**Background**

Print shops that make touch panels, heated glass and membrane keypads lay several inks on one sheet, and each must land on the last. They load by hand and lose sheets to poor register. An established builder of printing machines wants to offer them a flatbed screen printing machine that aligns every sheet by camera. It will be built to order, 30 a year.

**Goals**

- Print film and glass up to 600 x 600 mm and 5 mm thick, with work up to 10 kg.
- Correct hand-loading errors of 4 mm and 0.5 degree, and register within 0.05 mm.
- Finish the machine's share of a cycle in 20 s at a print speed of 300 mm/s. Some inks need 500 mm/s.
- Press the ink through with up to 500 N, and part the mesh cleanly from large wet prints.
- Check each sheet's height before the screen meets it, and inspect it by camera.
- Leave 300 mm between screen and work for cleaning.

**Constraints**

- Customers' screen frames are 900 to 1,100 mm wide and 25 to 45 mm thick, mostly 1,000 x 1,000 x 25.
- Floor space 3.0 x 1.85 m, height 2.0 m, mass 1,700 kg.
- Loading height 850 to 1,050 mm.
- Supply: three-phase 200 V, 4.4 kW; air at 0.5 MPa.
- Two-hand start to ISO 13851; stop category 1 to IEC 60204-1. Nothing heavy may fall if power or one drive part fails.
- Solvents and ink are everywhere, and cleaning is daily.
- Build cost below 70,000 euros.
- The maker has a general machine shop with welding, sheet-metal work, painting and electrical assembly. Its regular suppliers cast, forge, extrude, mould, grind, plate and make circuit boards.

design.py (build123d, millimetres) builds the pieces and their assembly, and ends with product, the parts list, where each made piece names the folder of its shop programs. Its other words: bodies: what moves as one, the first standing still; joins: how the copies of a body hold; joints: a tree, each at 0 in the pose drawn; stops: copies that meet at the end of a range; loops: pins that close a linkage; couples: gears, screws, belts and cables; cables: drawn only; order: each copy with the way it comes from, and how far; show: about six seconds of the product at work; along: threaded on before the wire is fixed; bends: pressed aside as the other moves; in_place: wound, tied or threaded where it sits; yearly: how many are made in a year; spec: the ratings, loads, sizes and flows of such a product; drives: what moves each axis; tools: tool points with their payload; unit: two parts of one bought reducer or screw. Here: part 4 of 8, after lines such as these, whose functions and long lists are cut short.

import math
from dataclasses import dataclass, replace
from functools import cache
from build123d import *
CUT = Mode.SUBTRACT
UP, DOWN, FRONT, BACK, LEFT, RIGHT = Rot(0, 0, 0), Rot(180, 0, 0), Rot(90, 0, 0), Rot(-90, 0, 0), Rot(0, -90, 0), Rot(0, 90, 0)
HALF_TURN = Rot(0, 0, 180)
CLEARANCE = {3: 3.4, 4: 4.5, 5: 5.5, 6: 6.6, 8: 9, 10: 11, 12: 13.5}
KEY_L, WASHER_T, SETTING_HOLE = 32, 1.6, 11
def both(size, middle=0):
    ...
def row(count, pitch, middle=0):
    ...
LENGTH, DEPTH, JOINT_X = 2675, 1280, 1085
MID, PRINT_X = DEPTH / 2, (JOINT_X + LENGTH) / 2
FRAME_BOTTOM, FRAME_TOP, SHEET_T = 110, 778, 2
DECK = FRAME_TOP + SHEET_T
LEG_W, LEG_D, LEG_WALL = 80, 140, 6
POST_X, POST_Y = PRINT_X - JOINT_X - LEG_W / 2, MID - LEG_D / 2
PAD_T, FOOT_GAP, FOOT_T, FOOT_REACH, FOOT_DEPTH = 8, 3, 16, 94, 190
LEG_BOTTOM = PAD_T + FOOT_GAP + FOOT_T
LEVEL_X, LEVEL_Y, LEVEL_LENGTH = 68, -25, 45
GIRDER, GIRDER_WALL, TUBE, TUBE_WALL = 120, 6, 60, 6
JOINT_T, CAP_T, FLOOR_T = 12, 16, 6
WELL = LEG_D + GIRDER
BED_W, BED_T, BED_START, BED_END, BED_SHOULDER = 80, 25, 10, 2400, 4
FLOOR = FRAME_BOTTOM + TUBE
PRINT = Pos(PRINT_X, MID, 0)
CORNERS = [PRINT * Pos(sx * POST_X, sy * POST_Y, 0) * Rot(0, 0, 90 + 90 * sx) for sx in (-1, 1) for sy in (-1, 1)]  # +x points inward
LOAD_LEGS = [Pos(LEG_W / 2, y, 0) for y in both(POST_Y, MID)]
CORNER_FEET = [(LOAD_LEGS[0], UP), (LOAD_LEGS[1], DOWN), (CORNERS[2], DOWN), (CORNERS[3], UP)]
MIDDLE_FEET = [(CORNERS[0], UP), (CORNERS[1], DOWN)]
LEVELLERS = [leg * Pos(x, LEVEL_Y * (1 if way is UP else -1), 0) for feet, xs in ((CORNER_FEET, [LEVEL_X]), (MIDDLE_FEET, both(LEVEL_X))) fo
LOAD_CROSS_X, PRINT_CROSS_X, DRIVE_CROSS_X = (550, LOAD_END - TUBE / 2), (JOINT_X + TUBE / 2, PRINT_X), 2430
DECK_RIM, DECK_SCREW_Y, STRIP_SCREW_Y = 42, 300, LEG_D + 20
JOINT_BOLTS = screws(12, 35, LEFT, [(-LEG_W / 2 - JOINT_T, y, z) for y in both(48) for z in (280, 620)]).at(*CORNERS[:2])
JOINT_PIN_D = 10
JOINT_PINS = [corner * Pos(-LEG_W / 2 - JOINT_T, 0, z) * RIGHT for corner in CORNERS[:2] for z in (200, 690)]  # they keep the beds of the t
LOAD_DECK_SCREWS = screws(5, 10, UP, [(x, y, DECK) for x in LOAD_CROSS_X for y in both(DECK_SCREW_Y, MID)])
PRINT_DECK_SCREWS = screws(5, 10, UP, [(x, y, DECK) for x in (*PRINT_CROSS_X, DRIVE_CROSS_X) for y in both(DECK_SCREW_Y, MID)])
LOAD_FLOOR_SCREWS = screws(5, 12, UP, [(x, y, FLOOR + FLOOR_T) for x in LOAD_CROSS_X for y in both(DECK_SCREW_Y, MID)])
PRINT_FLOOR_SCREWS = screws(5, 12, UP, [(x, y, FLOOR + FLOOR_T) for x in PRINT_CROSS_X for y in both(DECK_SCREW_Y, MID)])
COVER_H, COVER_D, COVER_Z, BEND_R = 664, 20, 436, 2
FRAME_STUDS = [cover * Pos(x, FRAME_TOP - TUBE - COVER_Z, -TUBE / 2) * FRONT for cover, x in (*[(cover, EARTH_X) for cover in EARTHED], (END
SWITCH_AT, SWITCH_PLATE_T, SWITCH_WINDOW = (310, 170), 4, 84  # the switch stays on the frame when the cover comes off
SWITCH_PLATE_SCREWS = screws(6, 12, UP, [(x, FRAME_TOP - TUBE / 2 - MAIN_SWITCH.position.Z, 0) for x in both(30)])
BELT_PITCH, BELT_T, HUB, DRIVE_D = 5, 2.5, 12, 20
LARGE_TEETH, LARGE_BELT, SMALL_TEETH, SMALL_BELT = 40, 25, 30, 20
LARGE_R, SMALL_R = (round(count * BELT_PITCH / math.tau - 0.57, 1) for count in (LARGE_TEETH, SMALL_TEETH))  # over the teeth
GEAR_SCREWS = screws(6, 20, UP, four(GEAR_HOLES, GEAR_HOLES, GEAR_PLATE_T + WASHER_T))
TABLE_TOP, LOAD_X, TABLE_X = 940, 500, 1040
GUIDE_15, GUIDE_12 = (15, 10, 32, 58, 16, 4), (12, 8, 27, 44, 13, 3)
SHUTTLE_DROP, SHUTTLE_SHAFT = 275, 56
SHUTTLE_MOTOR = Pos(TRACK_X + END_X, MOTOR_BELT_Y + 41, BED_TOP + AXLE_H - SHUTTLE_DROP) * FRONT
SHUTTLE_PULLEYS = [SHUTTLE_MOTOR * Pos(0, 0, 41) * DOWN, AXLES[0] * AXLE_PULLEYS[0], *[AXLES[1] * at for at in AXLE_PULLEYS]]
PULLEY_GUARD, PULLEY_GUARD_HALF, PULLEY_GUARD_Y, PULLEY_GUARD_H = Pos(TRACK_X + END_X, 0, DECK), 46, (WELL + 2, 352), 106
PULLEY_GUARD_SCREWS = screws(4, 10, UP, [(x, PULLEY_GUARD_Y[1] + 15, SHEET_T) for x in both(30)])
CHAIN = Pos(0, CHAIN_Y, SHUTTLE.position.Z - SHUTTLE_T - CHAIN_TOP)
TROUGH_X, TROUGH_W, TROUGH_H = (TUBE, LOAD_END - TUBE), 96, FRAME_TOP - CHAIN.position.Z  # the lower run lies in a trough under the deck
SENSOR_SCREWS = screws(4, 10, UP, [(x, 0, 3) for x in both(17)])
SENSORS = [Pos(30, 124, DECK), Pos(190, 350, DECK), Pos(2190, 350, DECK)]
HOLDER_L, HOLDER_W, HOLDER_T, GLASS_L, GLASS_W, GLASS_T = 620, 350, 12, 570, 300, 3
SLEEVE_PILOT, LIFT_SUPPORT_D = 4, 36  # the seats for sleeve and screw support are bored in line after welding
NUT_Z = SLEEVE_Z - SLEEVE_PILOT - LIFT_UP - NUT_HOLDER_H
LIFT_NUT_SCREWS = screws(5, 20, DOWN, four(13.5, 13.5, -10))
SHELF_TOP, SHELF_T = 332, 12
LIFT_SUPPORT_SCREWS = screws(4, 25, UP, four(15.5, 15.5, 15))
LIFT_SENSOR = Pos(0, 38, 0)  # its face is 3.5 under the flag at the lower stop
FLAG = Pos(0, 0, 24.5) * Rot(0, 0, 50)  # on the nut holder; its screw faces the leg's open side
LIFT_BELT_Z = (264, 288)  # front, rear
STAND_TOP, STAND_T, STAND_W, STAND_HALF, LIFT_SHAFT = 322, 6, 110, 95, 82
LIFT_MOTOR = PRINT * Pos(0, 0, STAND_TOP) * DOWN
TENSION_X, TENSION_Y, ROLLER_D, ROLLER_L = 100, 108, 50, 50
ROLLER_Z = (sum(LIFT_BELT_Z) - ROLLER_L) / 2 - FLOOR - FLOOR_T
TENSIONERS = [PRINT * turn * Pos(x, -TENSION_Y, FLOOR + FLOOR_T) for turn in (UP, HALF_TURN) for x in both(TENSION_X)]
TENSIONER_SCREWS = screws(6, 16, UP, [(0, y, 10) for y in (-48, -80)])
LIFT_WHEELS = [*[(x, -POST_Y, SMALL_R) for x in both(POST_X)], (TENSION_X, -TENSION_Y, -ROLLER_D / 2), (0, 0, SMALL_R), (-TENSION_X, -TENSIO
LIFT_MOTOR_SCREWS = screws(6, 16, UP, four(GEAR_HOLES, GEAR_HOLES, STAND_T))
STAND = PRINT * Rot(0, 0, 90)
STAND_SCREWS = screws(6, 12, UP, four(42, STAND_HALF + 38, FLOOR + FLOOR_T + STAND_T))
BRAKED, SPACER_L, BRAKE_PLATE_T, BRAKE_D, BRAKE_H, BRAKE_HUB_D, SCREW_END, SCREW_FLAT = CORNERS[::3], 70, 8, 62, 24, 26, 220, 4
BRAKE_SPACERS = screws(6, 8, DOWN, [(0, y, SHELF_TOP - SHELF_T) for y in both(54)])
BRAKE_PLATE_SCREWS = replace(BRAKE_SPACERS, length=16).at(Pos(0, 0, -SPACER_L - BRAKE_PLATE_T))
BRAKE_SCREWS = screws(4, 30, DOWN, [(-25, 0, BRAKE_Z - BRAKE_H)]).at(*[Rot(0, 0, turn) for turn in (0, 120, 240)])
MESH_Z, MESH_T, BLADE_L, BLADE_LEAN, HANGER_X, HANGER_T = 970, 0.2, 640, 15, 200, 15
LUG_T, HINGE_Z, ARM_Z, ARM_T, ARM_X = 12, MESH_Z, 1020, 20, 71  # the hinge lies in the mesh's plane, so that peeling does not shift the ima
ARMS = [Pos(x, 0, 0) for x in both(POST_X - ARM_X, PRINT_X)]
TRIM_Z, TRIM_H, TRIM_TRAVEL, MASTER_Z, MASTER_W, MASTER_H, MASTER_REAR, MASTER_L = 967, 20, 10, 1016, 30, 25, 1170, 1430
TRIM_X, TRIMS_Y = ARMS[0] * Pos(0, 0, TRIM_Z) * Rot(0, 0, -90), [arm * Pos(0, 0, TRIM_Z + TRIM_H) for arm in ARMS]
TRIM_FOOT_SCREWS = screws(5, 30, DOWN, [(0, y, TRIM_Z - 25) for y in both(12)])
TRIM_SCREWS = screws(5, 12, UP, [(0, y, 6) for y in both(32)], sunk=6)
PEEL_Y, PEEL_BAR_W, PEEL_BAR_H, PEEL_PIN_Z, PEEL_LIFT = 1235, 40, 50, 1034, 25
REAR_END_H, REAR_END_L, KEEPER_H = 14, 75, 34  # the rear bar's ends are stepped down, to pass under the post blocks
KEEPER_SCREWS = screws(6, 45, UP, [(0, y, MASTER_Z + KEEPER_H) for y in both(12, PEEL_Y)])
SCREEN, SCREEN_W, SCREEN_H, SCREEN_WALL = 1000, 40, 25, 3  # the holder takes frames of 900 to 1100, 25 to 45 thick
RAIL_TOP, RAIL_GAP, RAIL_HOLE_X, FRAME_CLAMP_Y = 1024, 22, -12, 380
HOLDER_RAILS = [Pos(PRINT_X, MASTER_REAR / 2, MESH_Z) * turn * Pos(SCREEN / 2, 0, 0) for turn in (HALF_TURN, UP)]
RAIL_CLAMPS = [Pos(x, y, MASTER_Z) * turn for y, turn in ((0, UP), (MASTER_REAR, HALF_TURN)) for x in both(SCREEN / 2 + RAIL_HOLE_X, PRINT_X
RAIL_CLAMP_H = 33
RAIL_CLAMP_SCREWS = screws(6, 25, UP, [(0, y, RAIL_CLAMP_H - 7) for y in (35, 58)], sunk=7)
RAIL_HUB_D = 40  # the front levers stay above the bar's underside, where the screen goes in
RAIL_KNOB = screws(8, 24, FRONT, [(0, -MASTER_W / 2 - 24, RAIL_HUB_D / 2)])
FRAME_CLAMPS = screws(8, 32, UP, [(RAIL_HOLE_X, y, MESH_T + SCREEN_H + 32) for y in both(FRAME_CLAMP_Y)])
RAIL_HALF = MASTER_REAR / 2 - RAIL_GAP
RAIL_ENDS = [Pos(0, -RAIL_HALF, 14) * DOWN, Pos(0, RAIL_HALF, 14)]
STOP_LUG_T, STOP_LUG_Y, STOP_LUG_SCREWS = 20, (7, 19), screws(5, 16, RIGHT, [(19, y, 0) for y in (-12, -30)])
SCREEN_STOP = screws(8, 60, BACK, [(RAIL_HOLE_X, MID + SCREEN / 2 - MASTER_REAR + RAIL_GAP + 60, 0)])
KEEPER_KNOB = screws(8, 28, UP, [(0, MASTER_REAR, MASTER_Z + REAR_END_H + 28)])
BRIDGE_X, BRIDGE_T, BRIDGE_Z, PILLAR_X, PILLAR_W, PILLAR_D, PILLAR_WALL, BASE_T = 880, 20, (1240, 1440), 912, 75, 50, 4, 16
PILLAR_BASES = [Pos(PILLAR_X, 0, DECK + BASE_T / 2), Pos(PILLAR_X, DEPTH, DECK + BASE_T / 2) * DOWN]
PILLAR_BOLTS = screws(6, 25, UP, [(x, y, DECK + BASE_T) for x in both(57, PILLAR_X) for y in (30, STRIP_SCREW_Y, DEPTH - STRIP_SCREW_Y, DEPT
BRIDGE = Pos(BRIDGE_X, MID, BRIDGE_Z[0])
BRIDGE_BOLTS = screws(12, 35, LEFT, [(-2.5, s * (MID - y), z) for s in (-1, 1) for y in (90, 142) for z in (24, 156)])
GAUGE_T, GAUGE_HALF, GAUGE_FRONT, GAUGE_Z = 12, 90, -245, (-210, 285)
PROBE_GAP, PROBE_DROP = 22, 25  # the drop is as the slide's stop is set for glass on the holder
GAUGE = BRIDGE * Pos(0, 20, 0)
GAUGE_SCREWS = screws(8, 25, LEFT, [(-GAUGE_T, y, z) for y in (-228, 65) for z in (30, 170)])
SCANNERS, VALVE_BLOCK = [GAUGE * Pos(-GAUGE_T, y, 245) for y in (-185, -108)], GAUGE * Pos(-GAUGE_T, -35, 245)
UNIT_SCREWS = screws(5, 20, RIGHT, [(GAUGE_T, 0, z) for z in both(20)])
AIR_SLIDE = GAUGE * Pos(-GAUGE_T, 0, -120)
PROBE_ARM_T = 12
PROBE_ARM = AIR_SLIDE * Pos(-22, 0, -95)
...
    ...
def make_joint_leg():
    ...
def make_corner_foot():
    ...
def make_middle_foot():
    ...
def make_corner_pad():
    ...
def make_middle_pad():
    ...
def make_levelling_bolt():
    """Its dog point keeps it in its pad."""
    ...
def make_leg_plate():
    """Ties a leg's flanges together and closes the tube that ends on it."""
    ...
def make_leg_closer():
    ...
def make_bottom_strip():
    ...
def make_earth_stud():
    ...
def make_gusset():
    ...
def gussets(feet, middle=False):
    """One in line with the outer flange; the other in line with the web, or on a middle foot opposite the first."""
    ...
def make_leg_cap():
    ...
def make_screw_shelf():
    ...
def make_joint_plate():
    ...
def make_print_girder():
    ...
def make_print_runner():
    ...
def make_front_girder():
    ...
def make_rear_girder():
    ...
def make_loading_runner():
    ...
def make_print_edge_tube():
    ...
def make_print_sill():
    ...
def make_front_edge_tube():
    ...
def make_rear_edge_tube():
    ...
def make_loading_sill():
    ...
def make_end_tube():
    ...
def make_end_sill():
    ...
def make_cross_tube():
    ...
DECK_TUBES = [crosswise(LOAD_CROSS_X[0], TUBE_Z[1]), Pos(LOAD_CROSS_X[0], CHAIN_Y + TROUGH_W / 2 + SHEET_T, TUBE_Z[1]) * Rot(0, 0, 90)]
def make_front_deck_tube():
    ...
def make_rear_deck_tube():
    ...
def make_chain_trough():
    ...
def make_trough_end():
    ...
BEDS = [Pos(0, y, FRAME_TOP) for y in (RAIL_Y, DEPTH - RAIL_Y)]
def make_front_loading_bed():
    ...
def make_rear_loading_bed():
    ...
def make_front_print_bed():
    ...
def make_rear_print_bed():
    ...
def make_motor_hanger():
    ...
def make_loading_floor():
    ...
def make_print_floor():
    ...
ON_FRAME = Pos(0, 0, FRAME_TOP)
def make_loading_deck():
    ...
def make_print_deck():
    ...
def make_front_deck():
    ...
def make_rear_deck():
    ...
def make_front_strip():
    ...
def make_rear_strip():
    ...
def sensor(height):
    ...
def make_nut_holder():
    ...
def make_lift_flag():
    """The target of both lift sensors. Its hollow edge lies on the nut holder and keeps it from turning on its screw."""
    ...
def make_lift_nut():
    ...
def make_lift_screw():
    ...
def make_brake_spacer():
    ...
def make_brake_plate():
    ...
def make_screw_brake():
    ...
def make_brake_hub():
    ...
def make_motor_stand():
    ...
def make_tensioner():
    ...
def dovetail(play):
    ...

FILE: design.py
@cache
def trim_base(upper):
    """The base of a dovetail stage with a feed screw, along y."""
    with BuildPart() as part:
        block(both(20), both(40), (0, 12))
        extrude(outline(at_y(26), dovetail(0)), 52)
        rod(10, (40, 100 if upper else 85), Pos(0, 0, 6) * FRONT)
        if upper:
            clear(part, TRIM_SCREWS)
        else:
            socket(TRIM_FOOT_SCREWS.at(ARMS[0]).within(TRIM_X))
    return part.part


@cache
def trim_slide(upper):
    top = MASTER_Z - TRIM_Z - TRIM_H if upper else TRIM_H
    with BuildPart() as part:
        block(both(20 if upper else 40), both(20), (12.05, top))
        extrude(outline(at_y(20), dovetail(0.05)), 40, mode=CUT)
        if upper:
            bore(8, (16.1, top))
        else:
            socket(TRIM_SCREWS.at(TRIMS_Y[0]).within(TRIM_X))
    return part.part


@cache
def make_trim_knob():
    with BuildPart() as part:
        turned((10, 0), (22, 0), (22, 8), (42, 8), (42, 34, 3), (24, 34), (24, 32), (0, 32), (0, 12), (10, 12))
        bore(3, (8, 34), *PolarLocations(21.5, 20))
    return part.part


@cache
def make_trim_riser():
    with BuildPart() as part:
        extrude(rectangle(at_z(TRIM_Z), both(20), both(42), 2), TRIM_H)
        tap(part, TRIM_FOOT_SCREWS, TRIM_SCREWS.at(Pos(0, 0, TRIM_Z + TRIM_H)))
    return part.part


@cache
def make_front_bar():
    with BuildPart() as part:
        block(both(MASTER_L / 2), both(MASTER_W / 2), (0, MASTER_H))
        seat(10, (0, MASTER_H), (ARM_X - POST_X, 0))  # H7
        with BuildSketch():
            with Locations((POST_X - ARM_X, 0)):
                SlotCenterToCenter(2 * TRIM_TRAVEL + 2, 10.04)
        extrude(amount=MASTER_H, mode=CUT)
    return part.part


@cache
def make_rear_bar():
    with BuildPart() as part:
        block(both(MASTER_L / 2), both(MASTER_W / 2), (0, REAR_END_H))
        block(both(MASTER_L / 2 - REAR_END_L), both(MASTER_W / 2), (0, MASTER_H))
    return part.part


@cache
def make_keeper():
    start, end, top = MASTER_REAR - 16, PEEL_Y + PEEL_BAR_W / 2 + 2, MASTER_Z + KEEPER_H
    with BuildPart() as part:
        extrude(outline(at_x(-ARM_T / 2), [(start + 50, MASTER_Z), (end, MASTER_Z), (end, top, 3), (start, top, 3), (start, MASTER_Z + REAR_END_H + 1), (start + 50, MASTER_Z + REAR_END_H + 1, 2)]), ARM_T)
        clear(part, KEEPER_SCREWS)
        tap(part, KEEPER_KNOB)
    return part.part


RAIL_H = RAIL_TOP - MESH_Z
RAIL_SECTION = [(-30, -4), (9, -4), (9, RAIL_H - 8), (40, RAIL_H - 8), (40, RAIL_H), (30, RAIL_H), (30, RAIL_H - 2), (24, RAIL_H - 2), (24, RAIL_H), (18, RAIL_H), (18, RAIL_H - 2), (12, RAIL_H - 2), (12, RAIL_H), (-34, RAIL_H), (-34, RAIL_H - 8), (2, RAIL_H - 8), (2, 0), (-30, 0)]

@cache
def make_holder_rail():
    with BuildPart() as part:
        extrude(outline(at_y(RAIL_HALF), RAIL_SECTION), 2 * RAIL_HALF)
        tap(part, STOP_LUG_SCREWS.at(*RAIL_ENDS))
        tap(part, replace(FRAME_CLAMPS, length=12), replace(RAIL_CLAMP_SCREWS, length=20).at(*RAIL_CLAMPS).within(HOLDER_RAILS[1]))
    return part.part


@cache
def make_rail_clamp():
    w, step = MASTER_W / 2 + 0.1, RAIL_TOP - MASTER_Z
    with BuildPart() as part:
        extrude(outline(at_x(-22), [(-w - 13, 0), (-w, 0), (-w, MASTER_H), (w, MASTER_H), (w, step), (70, step), (70, RAIL_CLAMP_H), (-w - 13, RAIL_CLAMP_H)]), 44)
        clear(part, RAIL_CLAMP_SCREWS)
        tap(part, RAIL_KNOB)
    return part.part


@cache
def make_rail_knob():
    with BuildPart() as part:
        turned((0, -RAIL_KNOB.length), (RAIL_KNOB.d, -RAIL_KNOB.length), (RAIL_KNOB.d, 0), (28, 0), (RAIL_HUB_D, 8), (RAIL_HUB_D, 28, 7), (0, 28))
        rod(10, (0, 95), Pos(0, 0, 16) * RIGHT)
    return part.part


@cache
def make_stop_lug():
    near, far = STOP_LUG_Y
    with BuildPart() as part:
        extrude(outline(at_z(-STOP_LUG_T / 2), [(-24, near), (9, near, 6.5), (9, -40), (19, -40), (19, far, 3), (-24, far)]), STOP_LUG_T)
        clear(part, STOP_LUG_SCREWS)
        tap(part, SCREEN_STOP)
    return part.part


@cache
def make_screen_bar():
    with BuildPart() as part:
        with BuildSketch(at_x(-SCREEN / 2)):
            Rectangle(SCREEN_W, SCREEN_H)
            Rectangle(SCREEN_W - 2 * SCREEN_WALL, SCREEN_H - 2 * SCREEN_WALL, mode=CUT)
        extrude(amount=SCREEN)
        mitres = [(s * (SCREEN / 2 - inset), inset - SCREEN_W / 2) for s, inset in ((-1, 0), (1, 0), (1, SCREEN_W), (-1, SCREEN_W))]
        extrude(outline(at_z(-SCREEN_H / 2), mitres), SCREEN_H, mode=Mode.INTERSECT)
    return part.part


# ---------------------------------------------------------------- bridge and gauge head
def pillar(top):
    with BuildPart() as part:
        with BuildSketch():
            RectangleRounded(PILLAR_W, PILLAR_D, 1.5 * PILLAR_WALL)
            RectangleRounded(PILLAR_W - 2 * PILLAR_WALL, PILLAR_D - 2 * PILLAR_WALL, 0.5 * PILLAR_WALL, mode=CUT)
        extrude(amount=top - PILLAR_WALL - DECK - BASE_T)
    return part.part


@cache
def make_tall_pillar():
    return pillar(BRIDGE_Z[1] - 4)


@cache
def make_short_pillar():
    return pillar(BRIDGE_Z[0])


@cache
def make_pillar_cap():
    with BuildPart() as part:
        extrude(rectangle(at_z(-PILLAR_WALL), both(PILLAR_W / 2), both(PILLAR_D / 2), 6), PILLAR_WALL)
        bore(4, (-PILLAR_WALL, 0), (24, 0))  # vent
    return part.part


@cache
def make_pillar_base():
    with BuildPart() as part:
        extrude(rectangle(at_z(-BASE_T / 2), both(72), (0, WELL - BED_W - 4), 4), BASE_T)
        clear(part, PILLAR_BOLTS.within(PILLAR_BASES[0]))
    return part.part


@cache
def make_bridge_lug():
    with BuildPart() as part:
        extrude(rectangle(at_x(0), (0, 115), (0, 190)), BASE_T)
        tap(part, BRIDGE_BOLTS.at(BRIDGE).within(Pos(BRIDGE_X + BRIDGE_T, PILLAR_D, BRIDGE_Z[0])))
    return part.part


@cache
def make_bridge_plate():
    with BuildPart() as part:
        extrude(rectangle(at_x(0), both(MID - PILLAR_D - 1), (0, BRIDGE_Z[1] - BRIDGE_Z[0]), 3), BRIDGE_T)
        clear(part, BRIDGE_BOLTS)
        tap(part, GAUGE_SCREWS.at(GAUGE).within(BRIDGE))
    return part.part


@cache
def make_gauge_plate():
    low, high = GAUGE_Z
    with BuildPart() as part:
        extrude(outline(at_x(-GAUGE_T), [(GAUGE_FRONT, 5), (-GAUGE_HALF, 5, 5), (-GAUGE_HALF, low), (GAUGE_HALF, low), (GAUGE_HALF, 215), (0, 215, 5), (0, high, 3), (GAUGE_FRONT, high, 3)]), GAUGE_T)
        clear(part, GAUGE_SCREWS, UNIT_SCREWS.at(*SCANNERS, VALVE_BLOCK, AIR_SLIDE).within(GAUGE))
        tap(part, *GAUGE_HOOD_SCREWS)
    return part.part


@cache
def make_gauge_hood():
    with BuildPart() as part:
        extrude(folded(at_z(GAUGE_Z[0]), [(0, -GAUGE_HALF), (GAUGE_HOOD_X, -GAUGE_HALF), (GAUGE_HOOD_X, GAUGE_HALF), (0, GAUGE_HALF)]), -GAUGE_Z[0] - 2)
        clear(part, *GAUGE_HOOD_SCREWS)
        clinch(part, GAUGE_FACE_SCREWS)
    return part.part


@cache
def make_scanner():
    with BuildPart() as part:
        extrude(rectangle(at_z(-45), (-58, 0), both(29), 5), 95)
        rod(46, (-190, -45), (-29, 0))
        rod(52, (-215, -190), (-29, 0))
        rod(26, (50, 92), (-29, 0))
        socket(UNIT_SCREWS)
    return part.part


@cache
def make_valve_block():
    with BuildPart() as part:
        block((-50, 0), both(30), (-45, 28))
        rod(14, (28, 45), *[(-25, y) for y in both(16)])
        socket(UNIT_SCREWS)
    return part.part


@cache
def make_air_slide():
    with BuildPart() as part:
        block((-44, 0), both(46), (-60, 55))
        bore(12.1, (-60, 55), *[(-22, y) for y in both(32)])
        bore(10.1, (-60, 40), (-22, 0))
        socket(UNIT_SCREWS)
    return part.part


@cache
def make_air_slide_rods():
    with BuildPart() as part:
        block((-40, -4), both(44), (-95, -60))
        rod(12, (-60, 50), *[(-22, y) for y in both(32)])
        rod(10, (-60, 30), (-22, 0))
        socket(PROBE_ARM_SCREWS.at(PROBE_ARM).within(AIR_SLIDE))
    return part.part


@cache
def make_probe_arm():
    with BuildPart() as part:
        extrude(outline(at_z(-PROBE_ARM_T), [(-20, 40, 4), (-20, -40, 4), (45, -132, 8), (182, -110, 4), (182, -60, 4), (40, 40, 8)]), PROBE_ARM_T)
        bore(12, (-PROBE_ARM_T, 0), PROBE_AT)  # M12
        extrude(rectangle(at_z(-PROBE_ARM_T), both(7, LASER_AT[0]), both(15, LASER_AT[1]), 3), PROBE_ARM_T, mode=CUT)  # the laser sensor's window
        clear(part, PROBE_ARM_SCREWS, LASER_SCREWS)
    return part.part


@cache
def make_probe():  # one solid; its sprung plunger takes the slide's last 3
    tip = TABLE_TOP + HOLDER_T + GLASS_T + PROBE_GAP - PROBE_ARM.position.Z
    with BuildPart() as part:
        turned((0, tip), (8, tip), (12, tip + 6), (12, -PROBE_ARM_T - 8), (22, -PROBE_ARM_T - 8), (22, -PROBE_ARM_T), (12, -PROBE_ARM_T), (12, 14), (0, 14))
    return part.part


@cache
def make_laser_sensor():
    with BuildPart() as part:
        extrude(rectangle(at_z(0), both(30, LASER_AT[0]), both(20, LASER_AT[1]), 4), 42)
        bore(9, (0, 1), *[(LASER_AT[0], y) for y in both(9, LASER_AT[1])])  # sender and receiver
        socket(LASER_SCREWS)
    return part.part


# ---------------------------------------------------------------- canopy and cameras
@cache
def make_canopy_side():
    with BuildPart() as part:
        corners = [(CANOPY_FRONT, CANOPY_UNDER, 3), (CANOPY_BACK, CANOPY_UNDER, CANOPY_R), (CANOPY_BACK, CANOPY_BASE), (DEPTH, CANOPY_BASE), (DEPTH, CANOPY_TOP, CANOPY_R), (CANOPY_FRONT, CANOPY_TOP, BEND_R + SHEET_T)]
        extrude(outline(at_x(-CANOPY_T / 2), corners), CANOPY_T)
    return part.part


@cache
def make_canopy_foot():
    with BuildPart() as part:
        extrude(rectangle(at_z(DECK), both(CANOPY_W / 2), (DEPTH - WELL + BED_W + 4, DEPTH), 2), BASE_T)
        extrude(rectangle(at_z(DECK), both(50, CANOPY_HOLE[0] - CANOPY_W / 2), both(13, CANOPY_HOLE[1]), 10), BASE_T, mode=CUT)
        clear(part, CANOPY_BOLTS)
    return part.part


@cache
def make_canopy_skin():
    with BuildPart() as part:
        extrude(folded(at_x(-CANOPY_HALF), [(DEPTH, CANOPY_BASE), (DEPTH, CANOPY_TOP, CANOPY_R - SHEET_T), (CANOPY_FRONT, CANOPY_TOP), (CANOPY_FRONT, CANOPY_UNDER)]), 2 * CANOPY_HALF)
        keypad_window(part, CANOPY_PAD, CANOPY)
        clinch(part, CANOPY_TOP_SCREWS)
        bore(SMALL_HOLE, (CANOPY_TOP - SHEET_T, CANOPY_TOP), CANOPY.inverse() * Pos(*MONITOR_HOLE))
    return part.part


@cache
def make_canopy_floor():
    with BuildPart() as part:
        extrude(rectangle(at_z(CANOPY_UNDER), both(CANOPY_HALF), (CANOPY_FRONT + SHEET_T, WALL_Y)), CANOPY_T)
        bore(26, (CANOPY_UNDER, CANOPY_UNDER + CANOPY_T), *[CANOPY.inverse() * Pos(*hole) for hole in CAMERA_HOLES])
        for lever in [(CANOPY.inverse() * camera * LEVER_AT).position for camera in CAMERAS]:
            ends = (lever.Y + CAMERA_TRAVEL_Y[0] - SLOT_NUT_L / 2 - 2, lever.Y + CAMERA_TRAVEL_Y[1] + SLOT_NUT_L / 2 + 2)
            extrude(rectangle(at_z(CANOPY_UNDER), both(LEVER_SLOT / 2, lever.X), ends, 1.5), CANOPY_T, mode=CUT)
        tap(part, CAMERA_Y_SCREWS.at(CAMERA_Y_GUIDE).at(*CAMERAS).within(CANOPY), CANOPY_FLOOR_SCREWS)
    return part.part


@cache
def make_batten():
    with BuildPart() as part:
        block(both(CANOPY_HALF), (WALL_Y, WALL_Y + CANOPY_T), both(15))
        tap(part, WALL_SCREWS.at(Pos(0, 0, -BATTEN_Z[0])))
    return part.part


@cache
def make_canopy_wall():
    with BuildPart() as part:
        extrude(rectangle(at_y(WALL_Y), both(CANOPY_HALF - 1), (CANOPY_BASE + 10, CANOPY_UNDER - 1), 2), SHEET_T)
        clear(part, WALL_SCREWS)
    return part.part


MONITOR_FACE = Pos(0, -42, 192) * Rot(-3, 0, 0) * FRONT


@cache
def make_monitor():
    with BuildPart() as part:
        turned((0, 0), (226, 0), (226, 7, 3), (120, 20), (0, 22))
        extrude(rectangle(at_z(15), both(52), (-8, 34), 12), 150)
        extrude(rectangle(Plane(MONITOR_FACE).offset(-26), both(MONITOR_W / 2), both(MONITOR_H / 2), 7), 26)
        extrude(rectangle(Plane(MONITOR_FACE).offset(-52), both(125), both(105), 20), 26)
        extrude(rectangle(Plane(MONITOR_FACE).offset(-3), both(LCD[0] / 2 + 1.5), both(LCD[1] / 2 + 1.5, 12)), 3, mode=CUT)
        rod(8, (0, 1.5), *[MONITOR_FACE * Pos(x, -126, 0) for x in row(5, 18)])
    return part.part


def camera_beam(k):
    start, end = CROSS_RAIL_START - 2, CROSS_RAIL_START + CAMERA_RAILS_X[k] + 2
    with BuildPart() as part:
        extrude(outline(at_z(GUIDE_15[4]), [(start, -24, 3), (end, -24, 3), (end, 24, 3), (-76, 24, 7), (-76, 56, 4), (-108, 56, 4), (-108, 24, 7), (start, 24, 3)]), CAMERA_BEAM_T)
        clear(part, CAMERA_BEAM_SCREWS, CAMERA_LEVER)
        tap(part, CAMERA_X_SCREWS[k].at(CAMERA_X_RAILS[k]))
    return part.part


@cache
def make_camera_beam():
    return camera_beam(0)


@cache
def make_long_camera_beam():
    return camera_beam(1)


@cache
def make_camera_carrier():
    with BuildPart() as part:
        extrude(rectangle(at_z(CARRIER_Z), (-54, 32), both(28), 4), CARRIER_T)
        clear(part, CARRIER_SCREWS, COLUMN_SCREWS, CROSS_CLAMP_SCREWS.at(CAMERA_X_GUIDE))
    return part.part


@cache
def make_camera_column():
    with BuildPart() as part:
        block(both(25), both(8), (COLUMN_Z, COLUMN_Z + COLUMN_L))
        clear(part, CAMERA_SCREWS)
        tap(part, COLUMN_SCREWS, RING_SCREWS)
    return part.part


@cache
def make_camera():
    """A C-mount camera with a telecentric lens, and the side tube of its coaxial lamp."""
    with BuildPart() as part:
        extrude(rectangle(at_z(135), (25, 2 * LENS_X - 25), both(15), 3), 58)
        rod(12, (115, 135), (LENS_X, 0))
        rod(26, (193, 246), (LENS_X, 0))
        rod(29, (196, 206), (LENS_X, 0))  # the focusing ring
        rod(16, (0, 26), Pos(LENS_X, 0, 218) * RIGHT)
        socket(CAMERA_SCREWS)
    return part.part


@cache
def make_camera_lamp():
    with BuildPart() as part:
        block((LENS_X + 26, LENS_X + 52), both(13), (203, 231))
        rod(12, (178, 203), (LENS_X + 39, 0))
    return part.part


@cache
def make_ring_light():
    low = COLUMN_Z + COLUMN_L
    with BuildPart() as part:
        rod(108, (low, low + 22), (LENS_X, 0))
        bore(44, (low, low + 22), (LENS_X, 0))
        clear(part, RING_SCREWS)
    return part.part


@cache
def make_clamp_lever():
    with BuildPart() as part:
        rod(6, (-CAMERA_LEVER.length, 0))
        turned((0, 0), (14, 0), (14, 20, 3), (0, 20))
        rod(9, (0, 58), Pos(0, 0, 11) * Rot(0, -32, 0))
    return part.part


@cache
def make_slot_nut():
    """A T-slot nut; its tenon runs in the canopy floor's slot and keeps it from turning."""
    with BuildPart() as part:
        block(both(7.5), both(SLOT_NUT_L / 2), (-CANOPY_T - 6, -CANOPY_T))
        block(both(LEVER_SLOT / 2 - 0.15), both(SLOT_NUT_L / 2), (-CANOPY_T, -2))
        bore(6, (-CANOPY_T - 6, -2))
    return part.part


@cache
def make_cross_clamp():
    width, height, across, _, top, under = GUIDE_15
    with BuildPart() as part:
        block(both(10, CROSS_CLAMP_X), both(across / 2), (under, top))
        block(both(10, CROSS_CLAMP_X), both(width / 2 + 0.05), (under, height + 0.3), CUT)
        socket(CROSS_CLAMP_SCREWS)
        bore(CAMERA_KNOB.d, (-CAMERA_KNOB.length, 0), *CAMERA_KNOB)
    return part.part


# ---------------------------------------------------------------- console, keypads and light barrier
def keypad_window(part, keypad, frame=UP):
    place = frame.inverse() * keypad.place
    extrude(rectangle(Plane(place), *[both(side / 2) for side in keypad.window], 3), -SHEET_T, mode=CUT)
    clinch(part, keypad.plate_screws.at(place))


def key_plate(keypad, *round_holes):
    with BuildPart() as part:
        with BuildSketch():
            RectangleRounded(*keypad.size, 3)
            with Locations(*keypad.keys):
                RectangleRounded(KEY_W + 1, KEY_H + 1, 1, mode=CUT)
        extrude(amount=SHEET_T)
        for place in round_holes:
            bore(BUTTON_HOLE, (0, SHEET_T), place)
        bore(4.2, (0, SHEET_T), *[(place.position.X, place.position.Y) for place in keypad.board_screws])
        clear(part, keypad.plate_screws)
    return part.part


def key_board(keypad):
    with BuildPart() as part:
        extrude(rectangle(at_z(0), keypad.board[:2], both(keypad.board[2])), BOARD_T)
        bore(3.2, (0, BOARD_T), *[(place.position.X, place.position.Y) for place in keypad.board_screws])
    return part.part


@cache
def make_canopy_key_plate():
    return key_plate(CANOPY_PAD)


@cache
def make_console_key_plate():
    return key_plate(CONSOLE_PAD, STOP_BUTTON_AT, START_BUTTON_AT)


@cache
def make_box_key_plate():
    return key_plate(BOX_PAD)


@cache
def make_canopy_board():
    return key_board(CANOPY_PAD)


@cache
def make_console_board():
    return key_board(CONSOLE_PAD)


@cache
def make_box_board():
    return key_board(BOX_PAD)


@cache
def make_key():
    with BuildPart() as part:
        block(both(6), both(6), (0, 7))
        extrude(rectangle(at_z(7), both(KEY_W / 2), both(KEY_H / 2), 1), 9)
    return part.part


def keys(keypad):
    return [keypad.place * Pos(x, y, -BOARD_DEPTH) for x, y in keypad.keys]


def sloped(y, low, front):
    """The outline of a desk: upright front and back, and a top that rises toward the back."""
    return [(y[1], low), (y[1], front + (y[1] - y[0]) * math.tan(math.radians(CONSOLE_SLOPE))), (y[0], front), (y[0], low)]


CONSOLE_SHAPE, BOX_SHAPE = sloped((0, CONSOLE_D), DECK, CONSOLE_Z), sloped(BOX_Y, FRAME_TOP + BOX_BASE_T, BOX_Z)


def desk_end(shape):
    with BuildPart() as part:
        extrude(outline(at_x(-SHEET_T / 2), [shape[0], *[(*corner, BEND_R + SHEET_T) for corner in shape[1:3]], shape[3]]), SHEET_T)
    return part.part


@cache
def make_console():
    with BuildPart() as part:
        foot = [(CONSOLE_D + 27, DECK + SHEET_T), (CONSOLE_D, DECK + SHEET_T)]
        extrude(folded(at_x(CONSOLE_X[0] + SHEET_T), foot + CONSOLE_SHAPE[1:]), CONSOLE_X[1] - CONSOLE_X[0] - 2 * SHEET_T)
        keypad_window(part, CONSOLE_PAD)
        extrude(rectangle(Plane(TOUCH), *[both(side / 2 + 0.5) for side in TOUCH_CUTOUT], 1), -SHEET_T, mode=CUT)
        bore(DIAL_D + 1, (-SHEET_T, 0), GAUGE_DIAL)
        bore(BUTTON_HOLE, (-SHEET_T, 0), *REGULATORS, START_BUTTONS[1])
        clear(part, CONSOLE_SCREWS, TOUCH_STUDS.at(TOUCH), DIAL_STUDS.at(GAUGE_DIAL))
    return part.part


@cache
def make_console_end():
    return desk_end(CONSOLE_SHAPE)


@cache
def make_key_box():
    with BuildPart() as part:
        extrude(folded(at_x(BOX_X[0] + SHEET_T), BOX_SHAPE), BOX_X[1] - BOX_X[0] - 2 * SHEET_T)
        keypad_window(part, BOX_PAD)
        bore(SMALL_HOLE, (-SHEET_T, 0), BOX_OUTLET)
    return part.part


@cache
def make_key_box_end():
    return desk_end(BOX_SHAPE)


@cache
def make_key_box_base():
    with BuildPart() as part:
        extrude(rectangle(at_z(FRAME_TOP), BOX_X, (BOX_Y[0], DECK_RIM - 2)), BOX_BASE_T)
        clear(part, BOX_SCREWS)
    return part.part


@cache
def make_touch_panel():
    with BuildPart() as part:
        extrude(rectangle(at_z(0), both(86), both(62), 4), 6)
        block(*[both(side / 2) for side in TOUCH_CUTOUT], (-40, 0))
        block(both(59.5), both(44.5), (4, 6), CUT)
        rod(4, (-TOUCH_STUDS.length, 0), *TOUCH_STUDS)
    return part.part


@cache
def make_dial():
    with BuildPart() as part:
        turned((0, -32), (DIAL_D, -32), (DIAL_D, 0), (88, 0), (88, 3), (72, 5), (70, 10), (60, 10), (60, 7), (0, 7))
        rod(4, (-DIAL_STUDS.length, 0), *DIAL_STUDS)
    return part.part


@cache
def make_regulator():
    with BuildPart() as part:
        turned((0, -48), (22, -48), (22, 0), (28, 0), (28, 4), (16, 4), (16, 10), (32, 10), (30, 26, 3), (0, 26))
        bore(3, (10, 26), *PolarLocations(16.5, 12))
    return part.part


@cache
def make_stop_button():
    with BuildPart() as part:
        turned((0, -46), (22, -46), (22, 0), (30, 0), (30, 10), (20, 10), (20, 17), (40, 17), (40, 28, 8), (0, 30))
    return part.part


@cache
def make_start_button():
    with BuildPart() as part:
        turned((0, -40), (22, -40), (22, 0), (29, 0), (29, 10, 1), (24, 10), (24, 7), (0, 7))
    return part.part


@cache
def make_guard_arm():
    front, w, rear = -GUARD_ARM_REACH - LEG_D / 2, GUARD_ARM_W, LEG_D / 2 - 14
    with BuildPart() as part:
        corners = [(rear, 0), (front + 14, 0), (front, 14), (front, GUARD_ARM_TOP, 2), (front + w, GUARD_ARM_TOP, 2), (front + w, w + 12), (front + w + 12, w), (rear, w, 2)]
        extrude(outline(at_x(-GUARD_ARM_T / 2), corners), GUARD_ARM_T)
        clear(part, GUARD_ARM_SCREWS.at(CORNERS[0]).within(GUARD_ARMS[0]), BARRIER_SCREWS.at(BARRIERS[0]).within(GUARD_ARMS[0]))
        tap(part, CLIP_SCREWS[0])
        bore(5.5, both(GUARD_ARM_T / 2), Pos(0, front + 14, 32) * RIGHT)
    return part.part


@cache
def make_cable_clip():
    up, off = CLIP_REACH
    with BuildPart() as part:
        extrude(rectangle(at_z(-CLIP_T), (-up - 5, 6), both(6), 2), CLIP_T)
        extrude(rectangle(at_y(6), both(5, -up), (-CLIP_T, off + 2), 2), 12)
        bore(5.4, both(6), Pos(-up, 0, off - CLIP_T) * FRONT)
        bore(CLEARANCE[4], (-CLIP_T, 0))
    return part.part


@cache
def make_light_barrier():
    face = GUARD_ARM_T / 2
    with BuildPart() as part:
        extrude(rectangle(at_z(-170), (face, face + 24), both(15), 3), 340)
        block((face + 22, face + 24), both(7), both(150), CUT)
        socket(BARRIER_SCREWS)
    return part.part


# ---------------------------------------------------------------- electrics and air
@cache
def make_mounting_plate():
    with BuildPart() as part:
        extrude(rectangle(at_z(0), both(PANEL_W / 2), both(PANEL_H / 2), 5), PANEL_T)
        clear(part, PANEL_SCREWS)
        tap(part, *[DEVICE_SCREWS[kind].at(*places).within(PANEL) for kind, places in DEVICE_PLACES.items()])
    return part.part


@cache
def device(kind):
    """A unit with two mounting ears, ribbed sides and a row of sockets at each end of its front."""
    width, height, depth = DEVICES[kind][:3]
    with BuildPart() as part:
        block(both(width / 2), both(height / 2 + 14), (0, SHEET_T))
        block(both(width / 2), both(height / 2), (0, depth))
        with Locations(*[(x, y, depth) for x in row(width // 20, 18) for y in both(height / 2 - 13)]):
            Box(12, 14, 12, mode=CUT)
        if kind.endswith("driver"):  # safe torque off, in and out
            with Locations(*[(x, 0, depth) for x in both(9)]):
                Box(12, 14, 12, mode=CUT)
        with Locations(*[(x, 0, z) for x in both(width / 2) for z in row(depth // 30, 16, depth / 2)]):
            Box(4, height - 20, 6, mode=CUT)
        clear(part, DEVICE_SCREWS[kind])
    return part.part


@cache
def make_computer():
    with BuildPart() as part:
        block(both(137), both(105), (0, 4))
        block(both(112), both(105), (0, 150))
        with Locations(*[(x, 0, 150) for x in row(12, 17)]):
            Box(9, 210, 40, mode=CUT)
        clear(part, FLOOR_UNIT_SCREWS)
    return part.part


@cache
def make_blower():
    axis = Pos(0, 0, 125) * FRONT
    with BuildPart() as part:
        block(both(137), both(105), (0, 4))
        block(both(70), (-50, 100), (0, 70))
        rod(230, (20, 90), axis)
        rod(130, (-110, 20), axis)
        rod(54, (-100, 130), *[Pos(x, 0, 42) * FRONT for x in both(55)])
        block(both(40), (10, 90), (185, 225))
        rod(EXHAUST_D, (0, 40), Pos(*EXHAUST_AT, 42) * FRONT)
        rod(EXHAUST_D + 12, (0, 66), EXHAUST_AT)
        bore(EXHAUST_D, (0, 20), EXHAUST_AT)
        clear(part, FLOOR_UNIT_SCREWS)
    return part.part


@cache
def make_fan():  # one solid
    with BuildPart() as part:
        extrude(rectangle(at_z(0), both(FAN_W / 2), both(FAN_W / 2), 6), FAN_H)
        bore(FAN_HOLE, (4, FAN_H))
        rod(50, (4, FAN_H))
        with PolarLocations(0, 7), Locations((38, 0, FAN_H / 2)):
            Box(30, 34, 1.5, rotation=(40, 0, 0))
        with GridLocations(1, 10, 1, 7):  # the filter's grille
            Box(80, 6, 8, mode=CUT)
        clear(part, FAN_SCREWS)
    return part.part


@cache
def make_vacuum_valve():
    with BuildPart() as part:
        block(both(48), both(25), (0, 4))
        block(both(30), both(25), (0, 70))
        rod(40, (70, 120))
        rod(14, both(40), Pos(0, 0, 42) * FRONT)
        clear(part, VALVE_SCREWS)
    return part.part


@cache
def make_switch_plate():
    with BuildPart() as part:
        extrude(rectangle(at_z(-SWITCH_PLATE_T), both(50), (-50, 155), 5), SWITCH_PLATE_T)
        bore(BUTTON_HOLE, (-SWITCH_PLATE_T, 0))
        clear(part, SWITCH_PLATE_SCREWS)
    return part.part


@cache
def make_main_switch():
    with BuildPart() as part:
        extrude(rectangle(at_z(-62), both(24), both(24), 3), 62 - SWITCH_PLATE_T)
        rod(22, (-SWITCH_PLATE_T, 10))
    return part.part


@cache
def make_main_switch_handle():
    with BuildPart() as part:
        turned((22, 0), (64, 0), (64, 8), (52, 14, 2), (0, 14), (0, 10), (22, 10))
        extrude(rectangle(at_z(14), both(6), both(24), 4), 16)
    return part.part


@cache
def make_gland():
    with BuildPart() as part:
        rod(25, (-FLOOR_T - 9, 0))
        hexagon(33, (0, 6))
        turned((0, 6), (30, 6), (30, 28, 6), (0, 28))
        bore(16, (-FLOOR_T - 9, 28))
    return part.part


if __name__ == "__main__":
    assembly = Compound(children=[
        lengthwise(JOINT_X, GIRDER_Y, GIRDER_Z[0]) * make_print_runner(),  # Print runner-1
        *[crosswise(x, TUBE_Z[0]) * make_cross_tube() for x in PRINT_CROSS_X],  # Cross tube
        LEFT_AND_RIGHT[1] * crosswise(TUBE / 2, TUBE_Z[0]) * make_end_sill(),  # End sill-1
        lengthwise(JOINT_X, GIRDER_Y, GIRDER_Z[0], True) * make_print_runner(),  # Print runner-2
        *[at * make_joint_leg() for at in CORNERS[:2]],  # Joint leg
        *[at * make_leg() for at in CORNERS[2:]],  # Leg
        *[leg * Pos(0, 0, LEG_BOTTOM - FOOT_T / 2) * way * make_middle_foot() for leg, way in MIDDLE_FEET],  # Middle foot
        *[leg * Pos(0, 0, LEG_BOTTOM - FOOT_T / 2) * way * make_corner_foot() for leg, way in CORNER_FEET[2:]],  # Corner foot
        *[at * make_gusset() for at in gussets(MIDDLE_FEET, True) + gussets(CORNER_FEET[2:])],  # Gusset
        *[corner * Pos(0, 0, SHELF_TOP) * make_screw_shelf() for corner in CORNERS],  # Screw shelf
        *[at * make_leg_closer() for at in CORNERS],  # Leg closer
        *[corner * Pos(0, 0, z) * make_leg_plate() for corner in CORNERS for z in TUBE_Z],  # Leg plate
        *[at * make_bottom_strip() for at in FRONT_AND_REAR],  # Bottom strip
        *[side * lengthwise(JOINT_X + LEG_W, TUBE / 2, TUBE_Z[0]) * make_print_sill() for side in FRONT_AND_REAR],  # Print sill
        *[side * lengthwise(JOINT_X, GIRDER_Y, GIRDER_Z[1]) * make_print_girder() for side in FRONT_AND_REAR],  # Print girder
        *[crosswise(x, TUBE_Z[1]) * make_cross_tube() for x in (*PRINT_CROSS_X, DRIVE_CROSS_X)],  # Cross tube
        LEFT_AND_RIGHT[1] * crosswise(TUBE / 2, TUBE_Z[1]) * make_end_tube(),  # End tube-1
        *[side * lengthwise(JOINT_X + LEG_W, TUBE / 2, TUBE_Z[1]) * make_print_edge_tube() for side in FRONT_AND_REAR],  # Print edge tube
        SHUTTLE_MOTOR * make_motor_hanger(),  # Motor hanger-1
        *[corner * Pos(0, 0, FRAME_TOP) * make_leg_cap() for corner in CORNERS],  # Leg cap
        BEDS[0] * make_front_print_bed(),  # Front print bed-1
        BEDS[1] * make_rear_print_bed(),  # Rear print bed-1
        *[at * make_earth_stud() for at in FRAME_STUDS[:2]],  # Earth stud
        *[at * make_earth_stud() for at in FRAME_STUDS[2:3]],  # Earth stud
        lengthwise(0, GIRDER_Y, GIRDER_Z[0]) * make_loading_runner(),  # Loading runner-1
        *[crosswise(x, TUBE_Z[0]) * make_cross_tube() for x in LOAD_CROSS_X],  # Cross tube
        crosswise(TUBE / 2, TUBE_Z[0]) * make_end_sill(),  # End sill-2
        lengthwise(0, GIRDER_Y, GIRDER_Z[0], True) * make_loading_runner(),  # Loading runner-2
        *[at * make_leg() for at in LOAD_LEGS],  # Leg

        *[leg * Pos(0, 0, LEG_BOTTOM - FOOT_T / 2) * way * make_corner_foot() for leg, way in CORNER_FEET[:2]],  # Corner foot
        *[at * make_gusset() for at in gussets(CORNER_FEET[:2])],  # Gusset
        *[leg * Pos(0, 0, z) * make_leg_plate() for leg in LOAD_LEGS for z in TUBE_Z],  # Leg plate
        *[at * make_loading_sill() for at in [lengthwise(LEG_W, TUBE / 2, TUBE_Z[0]), lengthwise(LEG_W, TUBE / 2, TUBE_Z[0], True) * DOWN]],  # Loading sill
        lengthwise(0, GIRDER_Y, GIRDER_Z[1]) * make_front_girder(),  # Front girder-1
        lengthwise(0, GIRDER_Y, GIRDER_Z[1], True) * make_rear_girder(),  # Rear girder-1
        crosswise(LOAD_CROSS_X[1], TUBE_Z[1]) * make_cross_tube(),  # Cross tube-8
        CHAIN * make_chain_trough(),  # Chain trough-1
        *[CHAIN * Pos(x, 0, 0) * make_trough_end() for x in (TROUGH_X[0], TROUGH_X[1] - SHEET_T)],  # Trough end
        DECK_TUBES[0] * make_front_deck_tube(),  # Front deck tube-1
        DECK_TUBES[1] * make_rear_deck_tube(),  # Rear deck tube-1
        crosswise(TUBE / 2, TUBE_Z[1]) * make_end_tube(),  # End tube-2
        lengthwise(LEG_W, TUBE / 2, TUBE_Z[1]) * make_front_edge_tube(),  # Front edge tube-1
        lengthwise(LEG_W, TUBE / 2, TUBE_Z[1], True) * make_rear_edge_tube(),  # Rear edge tube-1
        *[at * make_joint_plate() for at in [Pos(JOINT_X - JOINT_T / 2, 0, 0), Pos(JOINT_X - JOINT_T / 2, DEPTH, 0) * HALF_TURN]],  # Joint plate
        BEDS[0] * make_front_loading_bed(),  # Front loading bed-1
        BEDS[1] * make_rear_loading_bed(),  # Rear loading bed-1
        *[at * make_earth_stud() for at in FRAME_STUDS[3:5]],  # Earth stud
        *[at * make_earth_stud() for at in FRAME_STUDS[5:]],  # Earth stud
        *[at * Pos(0, 0, 1.5) * nut(5, 8, 4.7) for at in FRAME_STUDS],  # Earth nut
        *[at * cap_screw(12, 35) for at in JOINT_BOLTS],  # Joint bolt
        *[at * Pos(0, 0, -JOINT_T - LEG_WALL) * DOWN * nut(12, 18, 10.8) for at in JOINT_BOLTS],  # Joint nut
        *[at * dowel(JOINT_PIN_D, JOINT_T + LEG_WALL) for at in JOINT_PINS],  # Joint pin
        *[at * Pos(0, 0, LEG_BOTTOM) * nut(20, 30, 10) for at in LEVELLERS],  # Levelling nut
        *[at * Pos(0, 0, PAD_T + LEVEL_LENGTH) * make_levelling_bolt() for at in LEVELLERS],  # Levelling bolt
        *[leg * Pos(0, 0, PAD_T / 2) * way * make_corner_pad() for leg, way in CORNER_FEET],  # Corner pad
        *[leg * Pos(0, 0, PAD_T / 2) * way * make_middle_pad() for leg, way in MIDDLE_FEET],  # Middle pad
        Pos(0, 0, FLOOR) * make_loading_floor(),  # Loading floor-1
        Pos(0, 0, FLOOR) * make_print_floor(),  # Print floor-1
        *[at * button_screw(5, 12) for at in LOAD_FLOOR_SCREWS],  # Button screw M5x12
        *[at * button_screw(5, 12) for at in PRINT_FLOOR_SCREWS],  # Button screw M5x12
        PANEL * make_mounting_plate(),  # Mounting plate-1
        *[at * make_earth_stud() for at in [PLATE_STUD]],  # Earth stud
        *[at * Pos(0, 0, 1.5) * nut(5, 8, 4.7) for at in [PLATE_STUD]],  # Earth nut
        *[at * device("large driver") for at in DEVICE_PLACES["large driver"]],  # Large driver
        *[at * device("small driver") for at in DEVICE_PLACES["small driver"]],  # Small driver
        *[at * device("controller") for at in DEVICE_PLACES["controller"]],  # Controller
        *[at * device("supply") for at in DEVICE_PLACES["supply"]],  # Power supply
        *[at * device("breaker") for at in DEVICE_PLACES["breaker"]],  # Main breaker
        *[at * device("filter") for at in DEVICE_PLACES["filter"]],  # Mains filter
        *[at * device("contactor") for at in DEVICE_PLACES["contactor"]],  # Contactor
        *[at * device("safety relay") for at in DEVICE_PLACES["safety relay"]],  # Safety relay
        *[at * device("protectors") for at in DEVICE_PLACES["protectors"]],  # Branch protectors
        *[at * device("terminals") for at in DEVICE_PLACES["terminals"]],  # Terminal strip
        *[at * device("valves") for at in DEVICE_PLACES["valves"]],  # Valve manifold
        *[at * device("air unit") for at in DEVICE_PLACES["air unit"]],  # Air unit
        *[at * button_screw(4, 6) for kind, places in DEVICE_PLACES.items() for at in DEVICE_SCREWS[kind].at(*places)],  # Device screw
        *[at * button_screw(6, 12) for at in PANEL_SCREWS.at(PANEL)],  # Button screw M6x12
        BLOWER * make_blower(),  # Blower-1
        COMPUTER * make_computer(),  # Computer-1
        *[at * cap_screw(6, 10) for at in FLOOR_UNIT_SCREWS.at(COMPUTER, BLOWER)],  # Floor unit screw
        VACUUM_VALVE * make_vacuum_valve(),  # Vacuum valve-1
        *[at * cap_screw(6, 10) for at in VALVE_SCREWS.at(VACUUM_VALVE)],  # Floor unit screw
        FAN * make_fan(),  # Filter fan-1
        *[at * cap_screw(4, 45) for at in FAN_SCREWS.at(FAN)],  # Fan screw
        *[at * make_gland() for at in INLETS],  # Gland
        *[at * Pos(0, 0, -FLOOR_T - 6) * nut(25, 32, 6) for at in INLETS],  # Gland nut
        STAND * make_motor_stand(),  # Motor stand-1
        LIFT_MOTOR * geared_servo(285, LIFT_MOTOR_SCREWS),  # Lift motor-1
        LIFT_MOTOR * motor_shaft(DRIVE_D, -59.9, LIFT_SHAFT, 70),  # Lift motor shaft-1
        *[at * cap_screw(6, 16) for at in LIFT_MOTOR_SCREWS.at(LIFT_MOTOR)],  # Cap screw M6x16
        PRINT * Pos(0, 0, LIFT_BELT_Z[1]) * pulley(SMALL_TEETH, SMALL_R, SMALL_BELT, DRIVE_D),  # Motor pulley-1
        PRINT * Pos(0, 0, LIFT_BELT_Z[0]) * DOWN * pulley(SMALL_TEETH, SMALL_R, SMALL_BELT, DRIVE_D),  # Motor pulley-2
        *[at * set_screw(5, 5) for at in pulley_screw(SMALL_BELT, DRIVE_D).at(PRINT * Pos(0, 0, LIFT_BELT_Z[1]), PRINT * Pos(0, 0, LIFT_BELT_Z[0]) * DOWN)],  # Pulley screw
        *[at * cap_screw(6, 12) for at in STAND_SCREWS.at(STAND)],  # Stand screw
        *[at * make_tensioner() for at in TENSIONERS],  # Tensioner
        *[at * Pos(0, 0, ROLLER_Z) * ring(20.1, ROLLER_D, ROLLER_L) for at in TENSIONERS],  # Tension roller
        *[at * cap_screw(6, 16) for at in TENSIONER_SCREWS.at(*TENSIONERS)],  # Cap screw M6x16
        *[corner * Pos(0, 0, SHELF_TOP) * support_unit(44, 15, LIFT_SUPPORT_D, SHELF_T, 18, LIFT_SUPPORT_SCREWS) for corner in CORNERS],  # Lift support
        *[corner * Pos(0, 0, SHELF_TOP - SHELF_T - 1) * ring(12, 18, SHELF_T + 16) for corner in CORNERS],  # Lift support ring
        *[at * cap_screw(4, 25) for at in LIFT_SUPPORT_SCREWS.at(*[corner * Pos(0, 0, SHELF_TOP) for corner in CORNERS])],  # Cap screw M4x25
        CORNERS[0] * Pos(0, 0, SHELF_TOP) * LIFT_SENSOR * sensor(58),  # Limit sensor-1
        *[at * button_screw(4, 10) for at in SENSOR_SCREWS.at(CORNERS[0] * Pos(0, 0, SHELF_TOP) * LIFT_SENSOR)],  # Button screw M4x10
        *[at * make_lift_screw() for at in CORNERS],  # Lift screw
        *[corner * Pos(0, 0, NUT_Z) * make_lift_nut() for corner in CORNERS],  # Lift nut
        *[corner * Pos(0, 0, NUT_Z) * make_nut_holder() for corner in CORNERS],  # Nut holder
        CORNERS[0] * Pos(0, 0, NUT_Z) * FLAG * make_lift_flag(),  # Lift flag-1
        *[at * cap_screw(5, 20) for at in LIFT_NUT_SCREWS.at(*[corner * Pos(0, 0, NUT_Z) for corner in CORNERS])],  # Cap screw M5x20
        *[corner * Pos(0, 0, SHELF_TOP - SHELF_T - 7) * nut(12, 18, 6) for corner in CORNERS],  # Lift lock nut
        *[corner * Pos(0, 0, z) * key_in(SMALL_BELT) * loose_key(10) for corner, z in zip(CORNERS, 2 * LIFT_BELT_Z)],  # Small key
        *[corner * Pos(0, 0, z) * pulley(SMALL_TEETH, SMALL_R, SMALL_BELT, 10) for corner, z in zip(CORNERS, 2 * LIFT_BELT_Z)],  # Screw pulley
        *[at * set_screw(5, 5) for at in pulley_screw(SMALL_BELT, 10).at(*[corner * Pos(0, 0, z) for corner, z in zip(CORNERS, 2 * LIFT_BELT_Z)])],  # Pulley screw
        *[PRINT * turn * Pos(0, 0, z) * belt(SMALL_BELT, LIFT_WHEELS) for turn, z in zip((UP, HALF_TURN), LIFT_BELT_Z)],  # Lift belt
        *[at * make_brake_spacer() for at in BRAKE_SPACERS.at(*BRAKED)],  # Brake spacer
        *[at * make_brake_plate() for at in BRAKED],  # Brake plate
        *[at * make_screw_brake() for at in BRAKED],  # Screw brake
        *[at * make_brake_hub() for at in BRAKED],  # Brake hub
        *[at * cap_screw(4, 30) for at in BRAKE_SCREWS.at(*BRAKED)],  # Brake screw
        *[at * cap_screw(6, 16) for at in BRAKE_PLATE_SCREWS.at(*BRAKED)],  # Cap screw M6x16
        SHUTTLE_MOTOR * geared_servo(250, GEAR_SCREWS),  # Geared servo-1
        SHUTTLE_MOTOR * motor_shaft(DRIVE_D, -59.9, SHUTTLE_SHAFT, 40),  # Geared servo shaft-1
        *[at * DOWN * ring(6.4, 18, WASHER_T) for at in GEAR_SCREWS.at(SHUTTLE_MOTOR)],  # Large washer
        *[at * cap_screw(6, 20) for at in GEAR_SCREWS.at(SHUTTLE_MOTOR)],  # Cap screw M6x20
        SHUTTLE_PULLEYS[0] * pulley(LARGE_TEETH, LARGE_R, LARGE_BELT, DRIVE_D),  # Large pulley-1
        *[at * set_screw(5, 5) for at in pulley_screw(LARGE_BELT, DRIVE_D).at(SHUTTLE_PULLEYS[0])],  # Pulley screw
        ON_FRAME * make_loading_deck(),  # Loading deck-1
        *[at * clinch_nut(4) for at in behind(SENSOR_SCREWS.at(SENSORS[1]), 3 + SHEET_T)],  # Clinch nut M4
        ON_FRAME * make_print_deck(),  # Print deck-1
        *[at * clinch_nut(4) for at in behind(SENSOR_SCREWS.at(SENSORS[2]), 3 + SHEET_T) + behind(PULLEY_GUARD_SCREWS.at(PULLEY_GUARD), 2 * SHEET_T)],  # Clinch nut M4
        ON_FRAME * make_front_deck(),  # Front deck-1
        ON_FRAME * make_rear_deck(),  # Rear deck-1
        ON_FRAME * make_front_strip(),  # Front strip-1
        *[at * clinch_nut(4) for at in behind(SENSOR_SCREWS.at(SENSORS[0]), 3 + SHEET_T)],  # Clinch nut M4
        ON_FRAME * make_rear_strip(),  # Rear strip-1
        *[at * button_screw(5, 10) for at in LOAD_DECK_SCREWS],  # Button screw M5x10
        *[at * button_screw(5, 10) for at in PRINT_DECK_SCREWS],  # Button screw M5x10
